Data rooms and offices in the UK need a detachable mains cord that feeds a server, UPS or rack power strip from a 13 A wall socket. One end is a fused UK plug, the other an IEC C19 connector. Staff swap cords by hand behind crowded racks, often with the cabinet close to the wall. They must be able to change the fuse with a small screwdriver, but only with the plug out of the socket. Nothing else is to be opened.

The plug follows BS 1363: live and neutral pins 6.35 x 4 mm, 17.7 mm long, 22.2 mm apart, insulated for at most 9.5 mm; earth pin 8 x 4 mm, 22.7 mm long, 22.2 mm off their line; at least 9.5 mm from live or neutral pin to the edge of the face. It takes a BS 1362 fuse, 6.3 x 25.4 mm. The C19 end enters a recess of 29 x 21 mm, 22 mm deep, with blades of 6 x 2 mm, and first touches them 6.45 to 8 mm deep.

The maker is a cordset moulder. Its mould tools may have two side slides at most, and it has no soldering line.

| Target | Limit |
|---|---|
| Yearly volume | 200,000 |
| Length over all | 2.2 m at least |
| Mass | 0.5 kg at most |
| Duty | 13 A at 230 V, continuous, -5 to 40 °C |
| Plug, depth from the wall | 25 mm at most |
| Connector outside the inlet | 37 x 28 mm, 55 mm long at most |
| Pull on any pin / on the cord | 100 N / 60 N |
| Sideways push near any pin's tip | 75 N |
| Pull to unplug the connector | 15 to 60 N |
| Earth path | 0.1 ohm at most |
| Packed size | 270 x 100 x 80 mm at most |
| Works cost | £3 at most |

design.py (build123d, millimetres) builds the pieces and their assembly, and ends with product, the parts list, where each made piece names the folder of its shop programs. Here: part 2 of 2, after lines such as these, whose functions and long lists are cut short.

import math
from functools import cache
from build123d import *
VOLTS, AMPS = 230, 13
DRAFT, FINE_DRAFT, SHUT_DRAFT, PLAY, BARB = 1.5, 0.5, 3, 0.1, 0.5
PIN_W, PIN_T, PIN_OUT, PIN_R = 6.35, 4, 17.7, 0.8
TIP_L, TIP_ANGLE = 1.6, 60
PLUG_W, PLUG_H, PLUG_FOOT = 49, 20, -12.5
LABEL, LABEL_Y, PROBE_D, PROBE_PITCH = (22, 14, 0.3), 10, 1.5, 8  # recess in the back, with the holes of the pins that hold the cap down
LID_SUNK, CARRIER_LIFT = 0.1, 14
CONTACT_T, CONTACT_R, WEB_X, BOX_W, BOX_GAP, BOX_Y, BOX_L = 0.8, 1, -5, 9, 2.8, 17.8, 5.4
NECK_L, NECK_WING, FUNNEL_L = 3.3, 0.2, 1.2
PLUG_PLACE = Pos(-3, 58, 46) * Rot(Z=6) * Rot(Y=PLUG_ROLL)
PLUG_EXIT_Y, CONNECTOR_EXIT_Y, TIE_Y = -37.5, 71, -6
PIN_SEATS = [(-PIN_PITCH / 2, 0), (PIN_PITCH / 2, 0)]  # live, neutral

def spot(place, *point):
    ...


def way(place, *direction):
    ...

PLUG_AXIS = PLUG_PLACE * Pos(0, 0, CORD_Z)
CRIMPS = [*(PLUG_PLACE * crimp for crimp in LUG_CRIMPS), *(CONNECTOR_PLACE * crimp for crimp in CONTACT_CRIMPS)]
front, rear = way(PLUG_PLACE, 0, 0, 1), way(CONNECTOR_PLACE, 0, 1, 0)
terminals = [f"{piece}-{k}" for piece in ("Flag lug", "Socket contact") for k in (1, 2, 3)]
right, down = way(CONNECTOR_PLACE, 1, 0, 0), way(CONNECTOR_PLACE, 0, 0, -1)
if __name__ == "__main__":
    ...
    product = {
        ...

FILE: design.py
        "order": [  # sleeves, base and bodies are moulded in place
            *[{"group": f"sleeved pin {k}", "steps": [{"put": [f"Power pin-{k}"]}, {"put": [f"Pin sleeve-{k}"], "from": front, "travel": 25}]} for k in (1, 2)],
            *[{"group": f"crimp {k}", "steps": [{"put": [f"Stripped end-{k}"]}, {"put": [terminal], "from": way(crimp, 0, 0, -1), "travel": 12}]}
              for k, (terminal, crimp) in enumerate(zip(terminals, CRIMPS), 1)],
            {"put": ["@sleeved pin 1", "@sleeved pin 2", "Earth pin-1", "Clip rivet-1", "Clip rivet-2"]},
            {"put": ["Plug base-1"], "from": -front, "travel": 40},
            {"put": ["Fuse clip-1", "Fuse clip-2"], "from": front, "travel": 15},
            {"put": ["Live link-1", "@crimp 2"], "from": -front, "travel": 15},
            {"put": ["@crimp 1", "@crimp 3"], "from": -front, "travel": 15},
            {"put": ["Plug lead-1"], "from": -front, "travel": 15},
            {"put": ["Plug cap-1"], "from": -front, "travel": 35},
            {"put": ["Plug body-1"], "from": -front, "travel": 55},
            {"group": "contacts", "steps": [
                {"put": ["Connector cap-1"]},
                {"put": ["@crimp 4"], "from": -right, "travel": 15},
                {"put": ["@crimp 5"], "from": right, "travel": 15},
                {"put": ["@crimp 6"], "path": [right * (CONTACT_R + NECK_WING + PLAY), down * 12]}]},
            {"group": "connector", "steps": [
                {"put": ["Connector insert-1"]},
                {"put": ["@contacts"], "from": rear, "travel": 35},
                {"put": ["Connector lead-1"], "from": rear, "travel": 15},
                {"put": ["Connector body-1"], "from": rear, "travel": 55}]},
            {"put": ["@connector"], "from": -rear, "travel": 30},
            {"group": "fuse", "steps": [{"put": ["Fuse carrier-1"]}, {"put": ["Fuse-1"], "from": way(PLUG_PLACE, 0, 1, 0), "travel": 15}]},
            {"put": ["@fuse"], "from": front, "travel": 35},
            {"put": ["Packing tie-1"], "in_place": "tied"},
        ],
        "show": [{"move": {"fuse": CARRIER_LIFT}, "seconds": 3}, {"move": {"fuse": 0}, "seconds": 3}],
        "spec": {
            "volts": VOLTS, "watts": VOLTS * AMPS, "celsius": [-5, 40],  # the watts pass through it, and it loses 12 of them
            "live": {copy: VOLTS for copy in ("Socket contact-1", "Socket contact-2", "Fuse clip-1", "Fuse clip-2")},
            "mates": [["Connector insert-1", "C19"], ["Plug base-1", "BS 1363 plug"]],
            "swap": {"pull": rear, "grip": "Connector body-1", "tools": False},  # no latch: the six leaves hold it with 20 N
            "loads": [  # pulls on the pins and on the cord; a thumb against a pin, and on the plug's back
                *({"on": copy, "newtons": 100, "way": front} for copy in ("Power pin-1", "Earth pin-1")),
                {"on": "Plug lead-1", "newtons": 60, "way": way(PLUG_PLACE, 0, -1, 0), "at": spot(PLUG_AXIS, 0, PLUG_EXIT_Y, 0)},
                {"on": "Connector lead-1", "newtons": 60, "way": rear},
                {"on": "Power pin-2", "newtons": 75, "way": way(PLUG_PLACE, 0, 1, 0), "at": spot(PLUG_PLACE, *PIN_SEATS[1], PIN_OUT - TIP_L)},
                {"on": "Plug body-1", "newtons": 100, "way": front, "at": spot(PLUG_PLACE, 0, LABEL_Y, -PLUG_H)},
            ],
            "amps": {f"{piece}-1": AMPS for piece in ("Power pin", "Live link", "Clip rivet", "Fuse clip", "Flag lug", "Socket contact")},
        },
    }
